Country inns and households with painted furniture need a painted wooden chair for the dining table that can also stand alone in a hall. One adult sits on it for meals of an hour or two, leans back hard, and now and then rocks it. The person who sets the room picks it up with one hand by its back, many times a week. Floors are wood, tile or stone, and must not be scratched. They are mopped often, and sitters like to draw their feet back, so the space under the seat has to stay open.

Backs get knocked and need repainting or replacing long before the rest. An owner should be able to take the back off and refit it at home with simple tools, without damage.

The chair sells in the middle of the market. Cost matters, but a loose joint after two winters of heating matters more.

| Need | Target or limit |
|---|---|
| Yearly volume | 200 |
| Tables served | 740 to 780 mm high; seat's front edge 250 to 310 mm below the top |
| Seat | At least 430 mm wide at its widest, 340 mm deep in front of the back |
| Overall size | At most 530 wide, 530 deep, 1,020 mm high |
| Lean of back | 5 to 12 degrees from plumb |
| Open space below | Nothing but legs lower than 260 mm above the floor |
| Mass | At most 7 kg |
| Load on seat | 1,500 N |
| Loads on back, with the seat loaded | 400 N rearward at 750 mm height; 200 N forward at 890 mm |
| Indoor humidity | 35 to 60 per cent |
| Standards | EN 12520 (strength), EN 1022 (stability) |

# The design

**What the loads do to the feet**

The table fixes the seat height. 250 mm below a 740 mm top is 490, and 310 mm below a 780 mm top is 470, so I put the front edge at 480 mm. The seat falls 3 degrees rearward, and the back leans 5 degrees more, which makes 8 from plumb.

The hardest case for the legs is a heavy sitter leaning back. 400 N at 750 mm is 300 N·m about the floor, enough to shift most of the 1,500 N onto the rear feet. I take all of it there, 750 N on each. The rear feet stand well back for stability, 139 mm horizontally from their shoulders, so each rear leg joint sees 750 × 0.139 = 104 N·m.

**Legs with nothing between them**

The open space rules out low stretchers. A stretcher above the 260 mm line would sit at most about 130 mm below the leg shoulders. To relieve a rear joint from there it would have to hold at least 104/0.13 = 800 N, through end joints that can loosen in turn. I leave it out, so each leg joint carries its own bending.

Legs set straight into a plank seat are the simplest layout. In a 24 mm plank a 32 mm tenon would press on its hole with 6M/(dL²) = 6 × 104,000/(32 × 24²) = 34 MPa at the edge, far too much for softwood across the grain. A plank of about 55 mm would hold the tenon, but it adds 2.6 kg and saves only 1.6 kg of battens. A frame with long rear posts is strong, but then the back is part of the frame and cannot come off.

I choose a 24 mm plank on two deep beech battens that run front to rear, with the legs in the battens. A tenon 50 mm long brings the edge pressure down to 7.8 MPa. Its bending stress is 104,000/(π × 31.95³/32) = 32 MPa. Clear beech breaks at roughly 100 MPa, but grain that runs through the curved rear leg crosses its tenon at 78 in 408, about 1 in 5, which leaves some 55 MPa. The battens are 45 by 57 mm, so the sockets stay blind and keep nearly 6 mm of wall on each side. A 6 mm peg through batten and tenon sets each leg's turn, and holds it if the glue lets go.

The battens lean 8 degrees and converge 9.5 degrees each toward the rear. The legs splay with them, the rear ones 1.5 degrees less, and the feet stand about 435 mm apart in front and 263 behind. The front feet stay inside the 480 mm width of the seat, where nobody trips on them.

Seat and back are spruce. In beech they would add about 7.6 dm³ × 0.27 kg/dm³ = 2.1 kg. The seat is 480 mm wide at its front corners, draws in behind them, and is 460 mm deep. With 1,500 N in the middle, between battens about 260 mm apart, the moment is 1,500 × 0.26/4 = 97.5 N·m. Even if all of it crossed the 15 mm left above the batten grooves, over 300 mm of depth, the stress would be 97,500/(300 × 15²/6) = 8.7 MPa.

**Letting the seat move**

The seat's grain runs from side to side, so the battens cross it and can keep it flat. But the plank then shrinks and swells in depth, and battens glued along their whole length would split it. Screws in slots would allow the movement, but would hold the battens against rolling under the splayed legs only at the screws. A sliding dovetail holds them down along their length. It is 9 mm deep with 14 degree flanks, and narrows toward the front by 1 in 300. The tongue is 0.08 mm tight when home, so it slides in by hand and needs a mallet only for the last 24 mm.

I glue only the 75 mm ahead of the back, and leave the rest dry. Between 35 and 60 per cent humidity, spruce runs from about 7 to 11 per cent moisture. I build at 9. Two points at 0.25 per cent each, over the 350 mm ahead of the back, is 1.8 mm. The groove runs 4 mm past the front of the tongue.

A pine cross piece, 24 by 42 mm, stiffens the middle of the seat. It shares the seat's grain and is glued and dowelled to it. The dowels stand 17 mm in the seat and 23 mm in the cross piece; set evenly, they would leave only 3 mm of seat above their holes. Its ends stand 0.2 mm clear of the battens.

**A back that comes off**

The back is one shaped board, 24 mm thick, whose two prongs drop through the seat. Narrow tenons through the battens would be the plain answer. But a 45 mm batten can spare a slot of about 25 mm, and 200 N × 293 mm on a tenon of 25 by 24 mm gives 24 MPa in spruce, about all that common graded softwood is rated for. I keep the prongs 112 mm wide and fork them instead. Each fork straddles a 16 mm web left in its batten. The worst section is then at the wedge, where the board is 21 mm thick: 400 × 325/(2 × 112 × 21²/6) = 8 MPa.

A beech wedge is driven crosswise through a notch in the batten, behind each prong. It presses the prong forward and takes up the play from front to rear, and it lies in a groove in the prong, so the chair can be lifted by its back. When someone leans, the load acts 325 mm above the wedge, and the batten's shoulders answer about 40 mm below it: 200 × 325/40 = 1.6 kN on the shoulders and 1.8 kN on the wedge. The web is at least 36 mm deep and sees 1,800 × 27/3,456 + 1,800/576 = 17 MPa. A forward push of 200 N presses each prong on the front wall of its mortise with about 100 × 466/28 = 1.7 kN.

The wedges taper 5 degrees, flat enough to lock by friction, and lie across the load. Once the stop screw below it is out, a tap on the thin end frees each. An oval hole of 108 by 68 mm in the head takes the hand, and its edges are rounded to 5 mm like the board's outline.

**Making 200 a year**

No dedicated tooling pays at this number, so everything is sawn, turned or routed from planed stock. Seat and back are edge-glued panels cut on a CNC router. The grooves therefore open to the rear and have round front corners, and the inside corners of the forks are relieved. The battens are routed in tilted jaws, left and right as mirrored programs. The front legs are turned, with a shoulder square to the axis. The rear legs are routed from plank, with a curve shallow enough for the grain to run through. The cross piece is sawn with compound mitres. I buy the 6 mm pegs, the 10 mm dowels, the stop screws and the felt glides, which protect the floor.

Assembly starts with the seat face down. The battens are driven in from the rear until notch and mortise are flush. The dowels and cross piece follow, then each leg with its peg, then the glides. The cross piece is stained brown and varnished; the rest of the frame is painted after gluing. Last, the chair is stood up, the back dropped in, the wedges driven and their stop screws put in.

**Where it stands against the brief**

- Volume: about 4 chairs a week, with general machines and stock cutters; not shown until the hours per chair are worked out.
- Table fit: met, 260 to 300 mm below the top.
- Seat: met, 480 mm wide and 385 mm deep in front of the back.
- Overall size: met, about 480 by 480 by 920 mm.
- Lean: met, 8 degrees.
- Open space: met. The back's lower tips are lowest, about 300 mm up.
- Floors: felt does not scratch, but it soaks up mop water, which can loosen its adhesive. The soles must be sealed, and a glide chosen that stands wet floors.
- Mass: likely, but not yet shown. 7.6 dm³ of spruce at about 0.45, 0.2 dm³ of pine at 0.5 and 4.3 dm³ of beech at 0.72 make 6.6 kg before paint. With a 27 mm seat, and seat and back of pine, it would be 7.3 kg; the thinner seat alone would save only about 0.3 kg, not quite enough. The 0.4 kg left must cover paint, screws and heavier boards, so the first finished chair must be weighed, and lighter boards picked if it is over. Spruce dents sooner than pine.
- Loads and EN 12520: to be tested. The stresses above leave margin for one load, with the rear tenons the most stressed. Their life under repeated leaning and rocking must be worked out before release; if it falls short, tenon and batten must grow.
- EN 1022: to be tested. A 750 N sitter in mid-seat, 267 mm ahead of the rear feet, tips back at about 270 N on the back. The narrow rear stance also needs a sideways test.
- Humidity: missed at the dry end. In dry air the beech tongues shrink by about 41 × 0.6 per cent = 0.25 mm in width, more than their 0.08 mm of tightness, so the unglued part of each dovetail can become slack. A screw with a spring under its head, in a slot through the dry part of each batten, must draw the seat down there; its pull has to be worked out, and tried at 35 per cent. The prongs' outer edges swell outward 0.8 mm into 1.25 mm of room. A damper house, about three points of moisture above 9, would close that gap. Whether the leg joints stay tight for two winters isn't shown: dry tenons shrink 32 × 0.6 per cent = 0.2 mm, their sockets hardly at all lengthwise, and the strain on the glue must be worked out and tried in dry and damp air.
- Back removable at home: met, with a mallet and a screwdriver whose blade is at least 100 mm long, to reach past the prongs.
- Carrying with one hand: met, by the hole in the head, at 6.6 kg before paint.
- Cost: not costed; material and hours must be priced before release.

Three weak spots remain. The dovetail's short glue length needs proving in the load test. And the feet are cut level before assembly, so small errors in four sockets add up. A chair that rocks is trimmed by hand before its glides go on. The wedges may also need a tap after the first dry winter. Prong and wedge shrink by 21 × 0.5 per cent + 14 × 0.6 per cent = 0.2 mm, which can loosen the back. This stays open: a spring must follow each wedge up, or the buyer be asked to accept the tap. A slack wedge could slide out and let the frame drop from the hand that carries it, so a screw stands out 7 mm below its thin end and stops it at the batten's inner face, after about 6 mm. That slackens it by 6 × tan 5° = 0.5 mm, and it still lies in its 3 mm groove. The model below still lacks the batten screws, and no chair may be sold until it has them.

design.py (build123d, millimetres) builds the pieces and their assembly, and ends with product, the parts list, where each made piece names the folder of its shop programs. Its other words: bodies: what moves as one, the first standing still; joins: how the copies of a body hold; joints: a tree, each at 0 in the pose drawn; after: joints that move first; holds_by: the pair that keeps a setting, or hand, or load; stops: copies that meet at the end of a range; order: each copy with the way it comes from, and how far; show: about six seconds of the product at work; comes_out: pulls right out; seat: steadied by a rider; carries: the load of its use; yearly: how many are made in a year; spec: the ratings, loads, sizes and flows of such a product.

FILE: design.py
"""Alpine board chair: a plank seat on two dovetailed battens, four pegged legs and a keyed back."""
from math import radians, tan

from build123d import *


RIGHT, LEFT = 1, -1
PLAY = 0.1  # on each face of a close wood fit

# Seat, with the grain from side to side. The origin is the middle of its top front edge.
# It is cut from a panel of edge-glued boards, which is drawn as one board
SEAT_H, SEAT_W, SEAT_T, SEAT_BOW, SEAT_EDGE_R = 480, 480, 24, 12, 10
SEAT_D, SEAT_SLOPE = 460, 3  # depth, and fall toward the rear
SEAT_CORNERS = [(SEAT_W / 2, SEAT_BOW, 25), (SEAT_W / 2, 75, 60), (184, 135, 100), (207, SEAT_D, 15)]  # x, y, radius

# Battens. The origin is the top of the nose, on the centre line.
BATTEN_X, BATTEN_Y, BATTEN_W, BATTEN_H, BATTEN_EDGE_R = 158, 26, 45, 57, 2
TOE, SPLAY = 9.5, 8  # they converge rearward, and lean with their legs
NOSE, NOSE_SETBACK = [(6, 6), (0, -10), (12, -31)], 26  # ogee: y, z of its bulge
TAIL_CUT = 20  # the rear end fills its groove to the seat's edge, and is undercut below it
DOVETAIL_W, DOVETAIL_H, DOVETAIL_FLANK, DOVETAIL_Y, DOVETAIL_R = 41, 9, 14, 14, 15  # sliding dovetail
DOVETAIL_TAPER, DOVETAIL_TIGHT = 1 / 300, 0.08  # on its width: a mallet drives the last 24 mm, until the notch is flush with the mortise
TONGUE_W, TONGUE_H = DOVETAIL_W + DOVETAIL_TIGHT - 2 * PLAY * tan(radians(DOVETAIL_FLANK)), DOVETAIL_H - PLAY
GROOVE_ROOM = 4  # ahead of the tongue: the seat is fast at the back, and its front slides as it shrinks

# Legs. The origin is the middle of the shoulder.
SOCKET_D, TENON_D, TENON_L, TENON_LEAD = 32, 31.95, 50, 1.5  # round tenons, glued in blind sockets
FRONT_Y, FRONT_RAKE = 50, 5
BLOCK_W, BLOCK_L, BLOCK_EDGE_R, POMMEL_L = 42, 118, 2, 11
NECK_D, NECK_R, SHAFT_D, BEAD_L, FOOT_D, FRONT_L = 28, 2, 40, 13, 29, 408
REAR_T, REAR_EDGE_R, REAR_L, REAR_SPLAY = 35, 4, 408, 6.5
REAR_Y, REAR_RAKE, REAR_HOUSED = 303, 11, 5  # rake, and depth of the shoulder's housing
REAR_W, REAR_FOOT_W, REAR_SWEEP = 44, 32, 78  # S-curve, seen from the side
FRONT_SOLE, REAR_SOLE = 24, 27  # what the chamfer leaves of each foot
GLIDE_D, GLIDE_T = 22, 2
SOCKET_L = TENON_L + 1  # room for glue
PEG_D, PEG_Z = 6, 14
PEG_HOLE_D = PEG_D + PLAY  # a shop bores the tenon a little nearer its shoulder, so that the peg draws it tight
POMMEL_D = 1.5 * BLOCK_W  # clears the corners of the block
REAR_HOUSING = (REAR_T + 2 * PLAY, REAR_W + 4 * PLAY, REAR_EDGE_R)

# Back, with the grain upright: x across, y up from the seat, z out of its front face.
# It is cut from a panel of edge-glued boards, which is drawn as one board
BACK_Y, BACK_LEAN, BACK_T = 385, 5, 24  # lean against the seat, and thickness
BACK_H, BACK_EDGE_R = 465, 5
NOTCH_R = 6  # the corners of the outline are round, to suit the router cutter
PRONG_X, PRONG_W, ARCH_H = 101, 112, 78
PRONG_IN, PRONG_OUT = PRONG_X - PRONG_W / 2, PRONG_X + PRONG_W / 2
HEAD = [(0, BACK_H), (180, 396), (136, 296)]
WAIST = [HEAD[-1], (120, 237), (130, 186), (148, 140), (129, 71)]
COVE = [WAIST[-1], (137, 50), (PRONG_OUT, 30)]
LOBE = [(PRONG_IN, -97), (65, -135), (91, -158)]  # under the seat, the inner tine ends in a point
OUTER_TINE_Y, OUTER_TINE_R = -138, 30  # and the outer one is round
HAND_W, HAND_H, HAND_Y = 108, 68, 339
MORTISE_L = PRONG_W + 2.5  # room for the board to swell
# Under the seat each prong forks, and straddles a web that is left in its batten; the batten runs on behind it
FORK_X, FORK_W, CROTCH_Y, CROTCH_R = 109, 18, -40.5, 5
WEB_W = FORK_W - 2  # room for the board to swell and shrink
# A cross wedge in the batten's notch presses the prong forward, on the batten's shoulders and the mortise's front wall
BACK_WEDGE_W, BACK_WEDGE_TAPER, BACK_WEDGE_ENDS = 14, 5, (-55, 65)  # width at the fork; tip and head from there
BACK_WEDGE_TIGHT = 0.04  # a mallet drives it some tenths tighter, and further as the wood dries
MORTISE_PLAY = 0.5  # all behind the prong: the painted lobes pass, and the seat's rear strip is only a backstop
DADO_W, DADO_D = 18, 3  # the wedge lies in this groove in the prong, so the back cannot lift
BACK_WEDGE_H, BACK_WEDGE_L = DADO_W - 4 * PLAY, BACK_WEDGE_ENDS[1] - BACK_WEDGE_ENDS[0]
DADO_Y = CROTCH_Y + BACK_WEDGE_H / 2
# A screw stands out below the wedge's thin end, and stops a slack wedge at the batten's inner face
STOP_D, STOP_L, STOP_HEAD_D, STOP_HEAD_H = 3, 12, 6, 2
STOP_X, STOP_Y, STOP_IN = -44, 6.5, 7  # place on the wedge, and depth in it; the hole is drawn as wide as the thread, a shop bores 2 mm

# Cross piece. The origin is its middle. It is fixed to the seat, whose grain it shares, and the battens slide past its ends
CROSS_Y, CROSS_H = 195, 42
CROSS_T = 24
DOWEL_D, DOWEL_L, DOWEL_X = 10, 40, 60
DOWEL_DROP = 3  # its middle stands so far below the joint, to leave 6 mm of seat above its hole
DOWEL_HOLE_D, DOWEL_HOLE_L = DOWEL_D + PLAY, DOWEL_L / 2 + 1

SEAT_AT = Pos(0, -SEAT_W / 2, SEAT_H) * Rot(-SEAT_SLOPE, 0, 0)
BACK_IN_SEAT = Pos(0, BACK_Y, 0) * Rot(90 - BACK_LEAN, 0, 0)
BACK_AT = SEAT_AT * BACK_IN_SEAT
CROSS_IN_SEAT = Pos(0, CROSS_Y, -SEAT_T - CROSS_H / 2)
HEEL_Y = FRONT_Y + BLOCK_W / 2
FRONT_IN_BATTEN = Pos(0, HEEL_Y, -BATTEN_H) * Rot(-FRONT_RAKE, 0, 0) * Pos(0, -BLOCK_W / 2, 0)
# The rear leg stands more upright than its batten; its socket turns about its middle, to keep both cheeks
REAR_IN_BATTEN = (Pos(0, REAR_Y, REAR_HOUSED - BATTEN_H + TENON_L / 2) * Rot(0, SPLAY - REAR_SPLAY, 0)
                  * Pos(0, 0, -TENON_L / 2) * Rot(REAR_RAKE, 0, 0))


def groove_in_seat(side):
    return Pos(side * BATTEN_X, BATTEN_Y, -SEAT_T) * Rot(0, 0, side * TOE)


def batten_in_seat(side):
    return groove_in_seat(side) * Rot(0, -side * SPLAY, 0)


def batten_at(side):
    return SEAT_AT * batten_in_seat(side)


def in_batten(side, place_in_right):
    """A place in the right batten, or its mirror image in the left."""
    x, y, z = place_in_right.position
    about_x, about_y, about_z = place_in_right.orientation
    return Location((side * x, y, z), (about_x, side * about_y, side * about_z))


def batten_end(side):
    return Plane(batten_in_seat(side).inverse() * Pos(0, SEAT_D, DOVETAIL_H - SEAT_T) * Rot(90 - TAIL_CUT, 0, 0))


def notch_floor(side):
    """Where the crotch of a fork stands, in its batten's coordinates: y runs rearward from the back's front face."""
    return Plane(batten_in_seat(side).inverse() * BACK_IN_SEAT * Pos(side * FORK_X, CROTCH_Y, 0) * Rot(-90, 0, 0))


def mortise_mouth(side):
    """Where the front face of a prong meets the seat's top: y runs rearward."""
    return Plane(BACK_IN_SEAT * Pos(side * PRONG_X, 0, 0) * Rot(-90, 0, 0))


def back_wedge_at(side):
    return BACK_AT * Pos(side * FORK_X, DADO_Y, DADO_D - BACK_T) * Rot(-90, 0 if side == RIGHT else 180, 0)


def stop_screw_at(side):
    """Its tip, up in the underside of a back wedge."""
    return BACK_AT * Pos(side * (FORK_X + STOP_X), CROTCH_Y + STOP_IN, DADO_D - BACK_T - STOP_Y) * Rot(-90, 0, 0)


def peg_in_batten(leg_in_batten):
    """Square through the batten, where it crosses the leg's axis."""
    _, y, z = (leg_in_batten * Pos(0, 0, PEG_Z)).position
    return Pos(0, y, z) * Rot(0, 90, 0)


def cross_end(side):
    """Just clear of a batten's inner face, in the cross piece's coordinates."""
    return Plane(CROSS_IN_SEAT.inverse() * batten_in_seat(side) * Rot(0, -side * 90, 0)).offset(BATTEN_W / 2 + 2 * PLAY)


def sole(side, leg_in_batten, sweep=0):
    """The level plane of a foot, in its leg's coordinates."""
    leg = batten_at(side) * in_batten(side, leg_in_batten)
    middle = Axis(leg * Pos(0, sweep, 0)).intersect(Plane.XY.offset(GLIDE_T))
    return Plane(leg.inverse() * Pos(middle) * Rot(0, 0, side * TOE))


def seat_outline():
    with BuildSketch() as plank:
        with BuildLine():
            right = [(x, y) for x, y, _ in SEAT_CORNERS]
            left = [(-x, y) for x, y in right]
            ThreePointArc(left[0], (0, 0), right[0])
            Polyline(*right, *reversed(left))
        make_face()
        for x, y, radius in SEAT_CORNERS:
            fillet([v for v in plank.vertices() if (abs(round(v.X)), round(v.Y)) == (x, y)], radius)
    return plank.face()


def dovetail_outline(start, width):
    """From its rounded front end to beyond the seat's rear edge; width holds at the batten's nose."""
    right = [((width + y * DOVETAIL_TAPER) / 2, y) for y in (start, SEAT_D + DOVETAIL_W)]
    with BuildSketch() as dovetail:
        Polygon(*right, *[(-x, y) for x, y in reversed(right)], align=None)
        fillet(dovetail.vertices().group_by(Axis.Y)[0], DOVETAIL_R)
    return dovetail.face()


def mortise_outline():
    with BuildSketch() as mortise:
        RectangleRounded(MORTISE_L, BACK_T + MORTISE_PLAY, BACK_EDGE_R, align=(Align.CENTER, Align.MIN))
    return mortise.face()


def make_seat():
    with BuildPart() as seat:
        extrude(seat_outline(), SEAT_T, dir=(0, 0, -1))
        fillet(seat.edges().filter_by(Plane.XY), SEAT_EDGE_R)
        for side in (RIGHT, LEFT):
            # Tapered dovetail groove, open to the rear
            with BuildSketch(Plane(groove_in_seat(side)).offset(DOVETAIL_H)):
                add(dovetail_outline(DOVETAIL_Y - GROOVE_ROOM, DOVETAIL_W))
            extrude(amount=-DOVETAIL_H, taper=DOVETAIL_FLANK, mode=Mode.SUBTRACT)
            # Mortise for the back, and dowel hole for the cross piece
            with BuildSketch(mortise_mouth(side)):
                add(mortise_outline())
            extrude(amount=2 * SEAT_T, both=True, mode=Mode.SUBTRACT)
            with Locations((side * DOWEL_X, CROSS_Y, -SEAT_T - DOWEL_DROP)):
                Cylinder(DOWEL_HOLE_D / 2, 2 * DOWEL_HOLE_L, mode=Mode.SUBTRACT)
    return seat.part


def back_outline():
    with BuildSketch() as board:
        with BuildLine():
            dome = TangentArc(HEAD[:2], tangent=(1, 0))
            TangentArc(HEAD[1:], tangent=dome % 1)
            waist = ThreePointArc(WAIST[:3])
            flank = TangentArc(WAIST[2:4], tangent=waist % 1)
            TangentArc(WAIST[3:], tangent=flank % 1)
            ThreePointArc(COVE)
            tines = [(PRONG_OUT, OUTER_TINE_Y), (FORK_X, OUTER_TINE_Y), (FORK_X, LOBE[-1][1]), LOBE[-1]]
            Polyline(COVE[-1], *tines)
            cheek = TangentArc(LOBE[:2], tangent=(0, -1))
            TangentArc(LOBE[1:], tangent=cheek % 1)
            Line(LOBE[0], (PRONG_IN, ARCH_H - PRONG_IN))
            CenterArc((0, ARCH_H - PRONG_IN), PRONG_IN, 0, 90)
            mirror(about=Plane.YZ)
        make_face()
        for corners, radius in (([HEAD[-1], WAIST[-1], COVE[-1], *tines[1:]], NOTCH_R), (tines[:1], OUTER_TINE_R)):
            fillet([v for v in board.vertices() if (abs(round(v.X)), round(v.Y)) in corners], radius)
        with Locations((0, HAND_Y)):
            Ellipse(HAND_W / 2, HAND_H / 2, mode=Mode.SUBTRACT)
    return board.face()


def fork_outline():
    # The slot that straddles the web, down from the crotch. Its corners are relieved for the web's square edges
    with BuildSketch() as fork:
        Rectangle(FORK_W, CROTCH_Y - LOBE[-1][1] + FORK_W, align=(Align.CENTER, Align.MAX))
        with Locations((0, -CROTCH_R)):
            SlotCenterToCenter(FORK_W, 2 * CROTCH_R)
    return fork.face()


def make_back():
    with BuildPart() as back:
        extrude(back_outline(), BACK_T, dir=(0, 0, -1))
        fillet(back.edges().filter_by(Plane.XY), BACK_EDGE_R)
        # Both forks, and the dado for the wedges
        with BuildSketch():
            with Locations([(side * FORK_X, CROTCH_Y) for side in (RIGHT, LEFT)]):
                add(fork_outline())
        extrude(amount=-BACK_T, mode=Mode.SUBTRACT)
        with Locations((0, DADO_Y, -BACK_T)):
            Box(SEAT_W, DADO_W, 2 * DADO_D, mode=Mode.SUBTRACT)
    return back.part


def batten_line():
    """Nose and underside, seen from the side. From chin to heel it is square to the front leg."""
    chin = (NOSE_SETBACK, (HEEL_Y - NOSE_SETBACK) * tan(radians(FRONT_RAKE)) - BATTEN_H)
    with BuildLine() as line:
        bulge = ThreePointArc(NOSE)
        TangentArc(NOSE[-1], chin, tangent=bulge % 1)
        Polyline(chin, (HEEL_Y, -BATTEN_H), (SEAT_D, -BATTEN_H))
    return line.wire()


def wedge_width(x):
    """Of a back wedge, so far outward from the middle of its fork."""
    return BACK_WEDGE_W + x * tan(radians(BACK_WEDGE_TAPER))


def notch_corners():
    """The notch across the right batten, seen along the back: the prong stands in front, the wedge behind it."""
    return [(-BATTEN_W, 0), (BATTEN_W, 0), *[(x, BACK_T - DADO_D + wedge_width(x)) for x in (BATTEN_W, -BATTEN_W)]]


def make_batten_right():
    top = Plane(Rot(0, SPLAY, 0))
    with BuildPart() as batten:
        with BuildSketch(Plane.YZ):
            with BuildLine():
                add(batten_line())
                Polyline((SEAT_D, -BATTEN_H), (SEAT_D, NOSE[0][1]), NOSE[0])
            make_face()
        extrude(amount=BATTEN_W / 2, both=True)
        fillet(batten.edges().filter_by(Plane.YZ), BATTEN_EDGE_R)
        split(bisect_by=top, keep=Keep.BOTTOM)
        # Tapered dovetail tongue
        with BuildSketch(top.offset(TONGUE_H)):
            add(dovetail_outline(DOVETAIL_Y, TONGUE_W))
        extrude(amount=-TONGUE_H, taper=DOVETAIL_FLANK)
        split(bisect_by=batten_end(RIGHT), keep=Keep.TOP)
        # Notch for the prong and its wedge, and a housing in each side for the tines
        with BuildSketch(notch_floor(RIGHT)):
            Polygon(*notch_corners(), align=None)
        extrude(amount=BATTEN_H, mode=Mode.SUBTRACT)
        with BuildSketch(notch_floor(RIGHT)):
            with GridLocations(WEB_W + BATTEN_W, 0, 2, 1):
                Rectangle(BATTEN_W, BACK_T + MORTISE_PLAY, align=(Align.CENTER, Align.MIN))
        extrude(amount=-BATTEN_H, mode=Mode.SUBTRACT)
        # Housing for the rear leg, and both sockets
        with BuildSketch(REAR_IN_BATTEN):
            RectangleRounded(*REAR_HOUSING)
        extrude(amount=-BATTEN_H, mode=Mode.SUBTRACT)
        with BuildSketch(FRONT_IN_BATTEN, REAR_IN_BATTEN):
            Circle(SOCKET_D / 2)
        extrude(amount=SOCKET_L, mode=Mode.SUBTRACT)
        with Locations(peg_in_batten(FRONT_IN_BATTEN), peg_in_batten(REAR_IN_BATTEN)):
            Cylinder(PEG_HOLE_D / 2, BATTEN_W, mode=Mode.SUBTRACT)
    return batten.part


def make_batten_left():
    return mirror(make_batten_right(), Plane.YZ)


def leg_tenon(leg_in_batten):
    # Round tenon with a lead-in and its peg hole
    with BuildPart() as tenon:
        Cylinder(TENON_D / 2, TENON_L, align=(Align.CENTER, Align.CENTER, Align.MIN))
        chamfer(tenon.edges().sort_by(Axis.Z)[-1], TENON_LEAD)
        with Locations(leg_in_batten.inverse() * peg_in_batten(leg_in_batten)):
            Cylinder(PEG_HOLE_D / 2, BATTEN_W, mode=Mode.SUBTRACT)
    return tenon.part


def turned_profile():
    """Half section of the front leg below its shoulder: pommel, neck, bead and taper."""
    pommel = (POMMEL_D / 2, POMMEL_L - BLOCK_L)
    neck, bead = (NECK_D / 2, -BLOCK_L), (SHAFT_D / 2, -BLOCK_L - BEAD_L)
    with BuildSketch() as profile:
        with BuildLine():
            RadiusArc(pommel, neck, SHAFT_D)
            TangentArc(bead, neck, tangent=(0, 1))
            Polyline(bead, (FOOT_D / 2, -FRONT_L), (0, -FRONT_L), (0, 0), (pommel[0], 0), pommel)
        make_face()
        fillet(profile.vertices().sort_by_distance(neck)[0], NECK_R)
    return profile.face()


def make_front_leg_right():
    with BuildPart() as leg:
        with BuildSketch():
            RectangleRounded(BLOCK_W, BLOCK_W, BLOCK_EDGE_R)
        extrude(amount=-FRONT_L)
        with BuildSketch(Plane.XZ):
            add(turned_profile())
        revolve(axis=Axis.Z, mode=Mode.INTERSECT)
        add(leg_tenon(FRONT_IN_BATTEN))
        # The foot is cut level and chamfered
        with BuildSketch(sole(RIGHT, FRONT_IN_BATTEN)):
            Circle(FRONT_SOLE / 2)
        extrude(amount=SEAT_H, taper=-45, mode=Mode.INTERSECT)
    return leg.part


def make_front_leg_left():
    return mirror(make_front_leg_right(), Plane.YZ)


def rear_leg_profile():
    ends = [((way * REAR_W / 2, 0), (REAR_SWEEP + way * REAR_FOOT_W / 2, -REAR_L)) for way in (-1, 1)]
    with BuildSketch() as profile:
        with BuildLine():
            for top, foot in ends:
                knee = (Vector(top) + Vector(foot)) / 2
                upper = TangentArc(top, knee, tangent=(0, -1))
                TangentArc(knee, foot, tangent=upper % 1)
            for front, rear in zip(*ends):
                Line(front, rear)
        make_face()
    return profile.face()


def make_rear_leg_right():
    with BuildPart() as leg:
        with BuildSketch(Plane.YZ):
            add(rear_leg_profile())
        extrude(amount=REAR_T / 2, both=True)
        fillet(leg.edges().filter_by(GeomType.CIRCLE), REAR_EDGE_R)
        add(leg_tenon(REAR_IN_BATTEN))
        # The foot is cut level and chamfered
        with BuildSketch(sole(RIGHT, REAR_IN_BATTEN, REAR_SWEEP)):
            Rectangle(REAR_SOLE, REAR_SOLE)
        extrude(amount=SEAT_H, taper=-45, mode=Mode.INTERSECT)
    return leg.part


def make_rear_leg_left():
    return mirror(make_rear_leg_right(), Plane.YZ)


def make_cross_piece():
    with BuildPart() as cross:
        Box(2 * BATTEN_X, CROSS_T, CROSS_H)
        for side in (RIGHT, LEFT):
            split(bisect_by=cross_end(side), keep=Keep.TOP)
            with Locations((side * DOWEL_X, 0, CROSS_H / 2 - DOWEL_DROP)):
                Cylinder(DOWEL_HOLE_D / 2, 2 * DOWEL_HOLE_L, mode=Mode.SUBTRACT)
    return cross.part


def make_back_wedge():
    tip, head = BACK_WEDGE_ENDS
    with BuildPart() as wedge:
        with BuildSketch():
            Polygon((tip, 0), (head, 0), *[(x, wedge_width(x) + BACK_WEDGE_TIGHT) for x in (head, tip)], align=None)
        extrude(amount=BACK_WEDGE_H / 2, both=True)
        # A hole for the stop screw in each face, so that one wedge serves both sides
        with Locations([(STOP_X, STOP_Y, way * BACK_WEDGE_H / 2) for way in (-1, 1)]):
            Cylinder(STOP_D / 2, 2 * STOP_IN, mode=Mode.SUBTRACT)
    return wedge.part


def make_stop_screw():
    with BuildPart() as screw:
        Cylinder(STOP_D / 2, STOP_L, align=(Align.CENTER, Align.CENTER, Align.MAX))
        with Locations((0, 0, -STOP_L)):
            Cylinder(STOP_HEAD_D / 2, STOP_HEAD_H, align=(Align.CENTER, Align.CENTER, Align.MAX))
    return screw.part


def make_dowel():
    with BuildPart() as dowel:
        Cylinder(DOWEL_D / 2, DOWEL_L)
    return dowel.part


def make_leg_peg():
    with BuildPart() as peg:
        Cylinder(PEG_D / 2, BATTEN_W)
    return peg.part


def make_glide():
    with BuildPart() as glide:
        Cylinder(GLIDE_D / 2, GLIDE_T, align=(Align.CENTER, Align.CENTER, Align.MAX))
    return glide.part


LEGS = {  # side, place in the batten, sweep of the foot
    "Front leg right-1": (RIGHT, FRONT_IN_BATTEN, 0),
    "Front leg left-1": (LEFT, FRONT_IN_BATTEN, 0),
    "Rear leg right-1": (RIGHT, REAR_IN_BATTEN, REAR_SWEEP),
    "Rear leg left-1": (LEFT, REAR_IN_BATTEN, REAR_SWEEP),
}
LEG_AT = {name: batten_at(side) * in_batten(side, place) for name, (side, place, _) in LEGS.items()}

if __name__ == "__main__":
    leg_peg, back_wedge, dowel, glide = make_leg_peg(), make_back_wedge(), make_dowel(), make_glide()
    stop_screw = make_stop_screw()
    assembly = Compound(children=[
        SEAT_AT * make_seat(),  # Seat-1
        BACK_AT * make_back(),  # Back-1
        batten_at(RIGHT) * make_batten_right(),  # Batten right-1
        batten_at(LEFT) * make_batten_left(),  # Batten left-1
        SEAT_AT * CROSS_IN_SEAT * make_cross_piece(),  # Cross piece-1
        LEG_AT["Front leg right-1"] * make_front_leg_right(),  # Front leg right-1
        LEG_AT["Front leg left-1"] * make_front_leg_left(),  # Front leg left-1
        LEG_AT["Rear leg right-1"] * make_rear_leg_right(),  # Rear leg right-1
        LEG_AT["Rear leg left-1"] * make_rear_leg_left(),  # Rear leg left-1
        *[batten_at(side) * peg_in_batten(place) * leg_peg for side, place, _ in LEGS.values()],  # Leg peg
        *[LEG_AT[name] * sole(*leg).location * glide for name, leg in LEGS.items()],  # Glide
        *[SEAT_AT * Pos(side * DOWEL_X, CROSS_Y, -SEAT_T - DOWEL_DROP) * dowel for side in (RIGHT, LEFT)],  # Dowel
        *[back_wedge_at(side) * back_wedge for side in (RIGHT, LEFT)],  # Back wedge
        *[stop_screw_at(side) * stop_screw for side in (RIGHT, LEFT)],  # Stop screw
    ])

BLUE = "#467590 paint"  # the ground colour; the frame is painted after gluing, not piece by piece
BATTENS = {RIGHT: "Batten right-1", LEFT: "Batten left-1"}
DOWELS = ["Dowel-1", "Dowel-2"]
WEDGES = {"right wedge": ("Back wedge-1", RIGHT), "left wedge": ("Back wedge-2", LEFT)}
STOPS = {"right stop": ("Stop screw-1", RIGHT, "right wedge"), "left stop": ("Stop screw-2", LEFT, "left wedge")}
STOP_DROP = 80  # clear below the batten
STOPS_OUT = dict.fromkeys(STOPS, STOP_DROP)
WEDGES_OUT, BACK_LIFT = dict.fromkeys(WEDGES, BACK_WEDGE_L), 180

product = {
    "name": "Painted board chair",
    "yearly": 200,
    "pieces": {
        "Seat": {"folder": "seat", "material": "spruce", "finish": BLUE},
        "Back": {"folder": "back", "material": "spruce", "finish": BLUE},
        "Batten right": {"folder": "batten_right", "material": "beech", "finish": BLUE},
        "Batten left": {"folder": "batten_left", "material": "beech", "finish": BLUE},
        "Cross piece": {"folder": "cross_piece", "material": "pine", "finish": "rosewood"},  # pine, stained dark brown and varnished
        "Front leg right": {"folder": "front_leg_right", "material": "beech", "finish": BLUE},
        "Front leg left": {"folder": "front_leg_left", "material": "beech", "finish": BLUE},
        "Rear leg right": {"folder": "rear_leg_right", "material": "beech", "finish": BLUE},
        "Rear leg left": {"folder": "rear_leg_left", "material": "beech", "finish": BLUE},
        "Back wedge": {"folder": "back_wedge", "material": "beech", "finish": "beech"},
        "Leg peg": {"bought": "beech dowel 6 x 45", "material": "beech", "finish": BLUE, "grams": 0.9},  # bought bare; its ends are painted with the frame
        "Dowel": {"bought": "beech dowel 10 x 40", "material": "beech", "finish": "beech", "grams": 2.2},
        "Stop screw": {"bought": "steel round-head wood screw 3 x 12", "material": "steel", "finish": "steel", "grams": 1.1},
        "Glide": {"bought": "self-adhesive felt glide 22 x 2", "material": "felt", "finish": "dark brown felt", "grams": 0.3},
    },

    "joins": [
        # Each dovetail is glued over the last 75 mm ahead of the back only; the rest of it is dry, so that the seat can move
        *[[batten, "Seat-1", "glue"] for batten in BATTENS.values()],
        *[[name, BATTENS[side], "glue"] for name, (side, *_) in LEGS.items()],
        *[[f"Leg peg-{n}", part, "glue"] for n, (name, (side, *_)) in enumerate(LEGS.items(), 1) for part in (name, BATTENS[side])],
        *[[f"Glide-{n}", name, "glue"] for n, name in enumerate(LEGS, 1)],
        *[[pin, part, "glue"] for pin in DOWELS for part in ("Seat-1", "Cross piece-1")],
        ["Cross piece-1", "Seat-1", "glue"],
    ],
    # Nothing moves in use. The back is keyed dry: with its wedges tapped out, it lifts out of the seat.
    "bodies": {"frame": list(LEGS), "back": ["Back-1"], **{name: [copy] for name, (copy, *_) in {**WEDGES, **STOPS}.items()}},
    "joints": [
        # Friction holds each wedge between the prong and the rear wall of the batten's notch; it lies crosswise, so leaning does not work it out
        *[{"name": name, "type": "slide", "on": "frame", "moves": name, "at": back_wedge_at(side).position,
           "axis": [side, 0, 0], "range": [0, BACK_WEDGE_L], "comes_out": True, "after": STOPS_OUT, "holds_by": [copy, BATTENS[side]]}
          for name, (copy, side) in WEDGES.items()],
        # Each stop screw is held by its thread in the wedge, and comes out downward before the wedge is tapped out
        *[{"name": name, "type": "slide", "on": wedge, "moves": name, "at": stop_screw_at(side).position,
           "axis": -Plane(BACK_AT).y_dir, "range": [0, STOP_DROP], "comes_out": True, "holds_by": [copy, WEDGES[wedge][0]]}
          for name, (copy, side, wedge) in STOPS.items()],
        # In use the wedges hold the back down; without them a hand lifts it, and it drops back on the battens
        {"name": "back", "type": "slide", "on": "frame", "moves": "back", "at": BACK_AT.position, "axis": Plane(BACK_AT).y_dir,
         "range": [0, BACK_LIFT], "comes_out": True, "after": WEDGES_OUT, "holds_by": "hand"},
    ],
    "stops": [{"joint": "back", "at": 0, "between": ["Back-1", BATTENS[RIGHT]]},
              *[{"joint": name, "at": 0, "between": [copy, BATTENS[side]]} for name, (copy, side) in WEDGES.items()],
              *[{"joint": name, "at": 0, "between": [copy, WEDGES[wedge][0]]} for name, (copy, _, wedge) in STOPS.items()]],
    "show": [{"move": STOPS_OUT, "seconds": 0.8},
             {"move": WEDGES_OUT, "seconds": 1.2}, {"move": {"back": BACK_LIFT}, "seconds": 1.8},
             {"move": {"back": 0}, "seconds": 1.8}, {"move": dict.fromkeys(WEDGES, 0), "seconds": 1.2},
             {"move": dict.fromkeys(STOPS, 0), "seconds": 0.8}],
    "order": [
        {"put": ["Seat-1"]},
        *[{"put": [BATTENS[side]], "from": Plane(batten_at(side)).y_dir, "travel": SEAT_D} for side in BATTENS],
        {"put": DOWELS, "from": -Plane(SEAT_AT).z_dir, "travel": 2 * DOWEL_L},
        {"put": ["Cross piece-1"], "from": -Plane(SEAT_AT).z_dir, "travel": 2 * CROSS_H},
        *[step for n, (name, (side, *_)) in enumerate(LEGS.items(), 1) for step in (
            {"put": [name], "from": -Plane(LEG_AT[name]).z_dir, "travel": 2 * TENON_L},
            {"put": [f"Leg peg-{n}"], "from": Plane(batten_at(side)).x_dir * side, "travel": 2 * BATTEN_W})],
        {"put": [f"Glide-{n}" for n in (1, 2, 3, 4)], "from": [0, 0, -1], "travel": 20},
        {"put": ["Back-1"], "from": Plane(BACK_AT).y_dir, "travel": BACK_LIFT},
        *[{"put": [copy], "from": [side, 0, 0], "travel": 2 * BACK_WEDGE_L} for copy, side in WEDGES.values()],
        {"put": [copy for copy, *_ in STOPS.values()], "from": -Plane(BACK_AT).y_dir, "travel": STOP_DROP},
    ],
    "carries": [{"on": ["Seat-1"], "newtons": 1500}],
    "seat": "Seat-1",
    "spec": {"size": [480, 480, 920], "loads": [{"on": "Back-1", "newtons": 400, "way": [0, 1, 0], "at": [0, 186, 750]},
                                                {"on": "Back-1", "newtons": 200, "way": [0, -1, 0], "at": [0, 230, 890]}]},
}
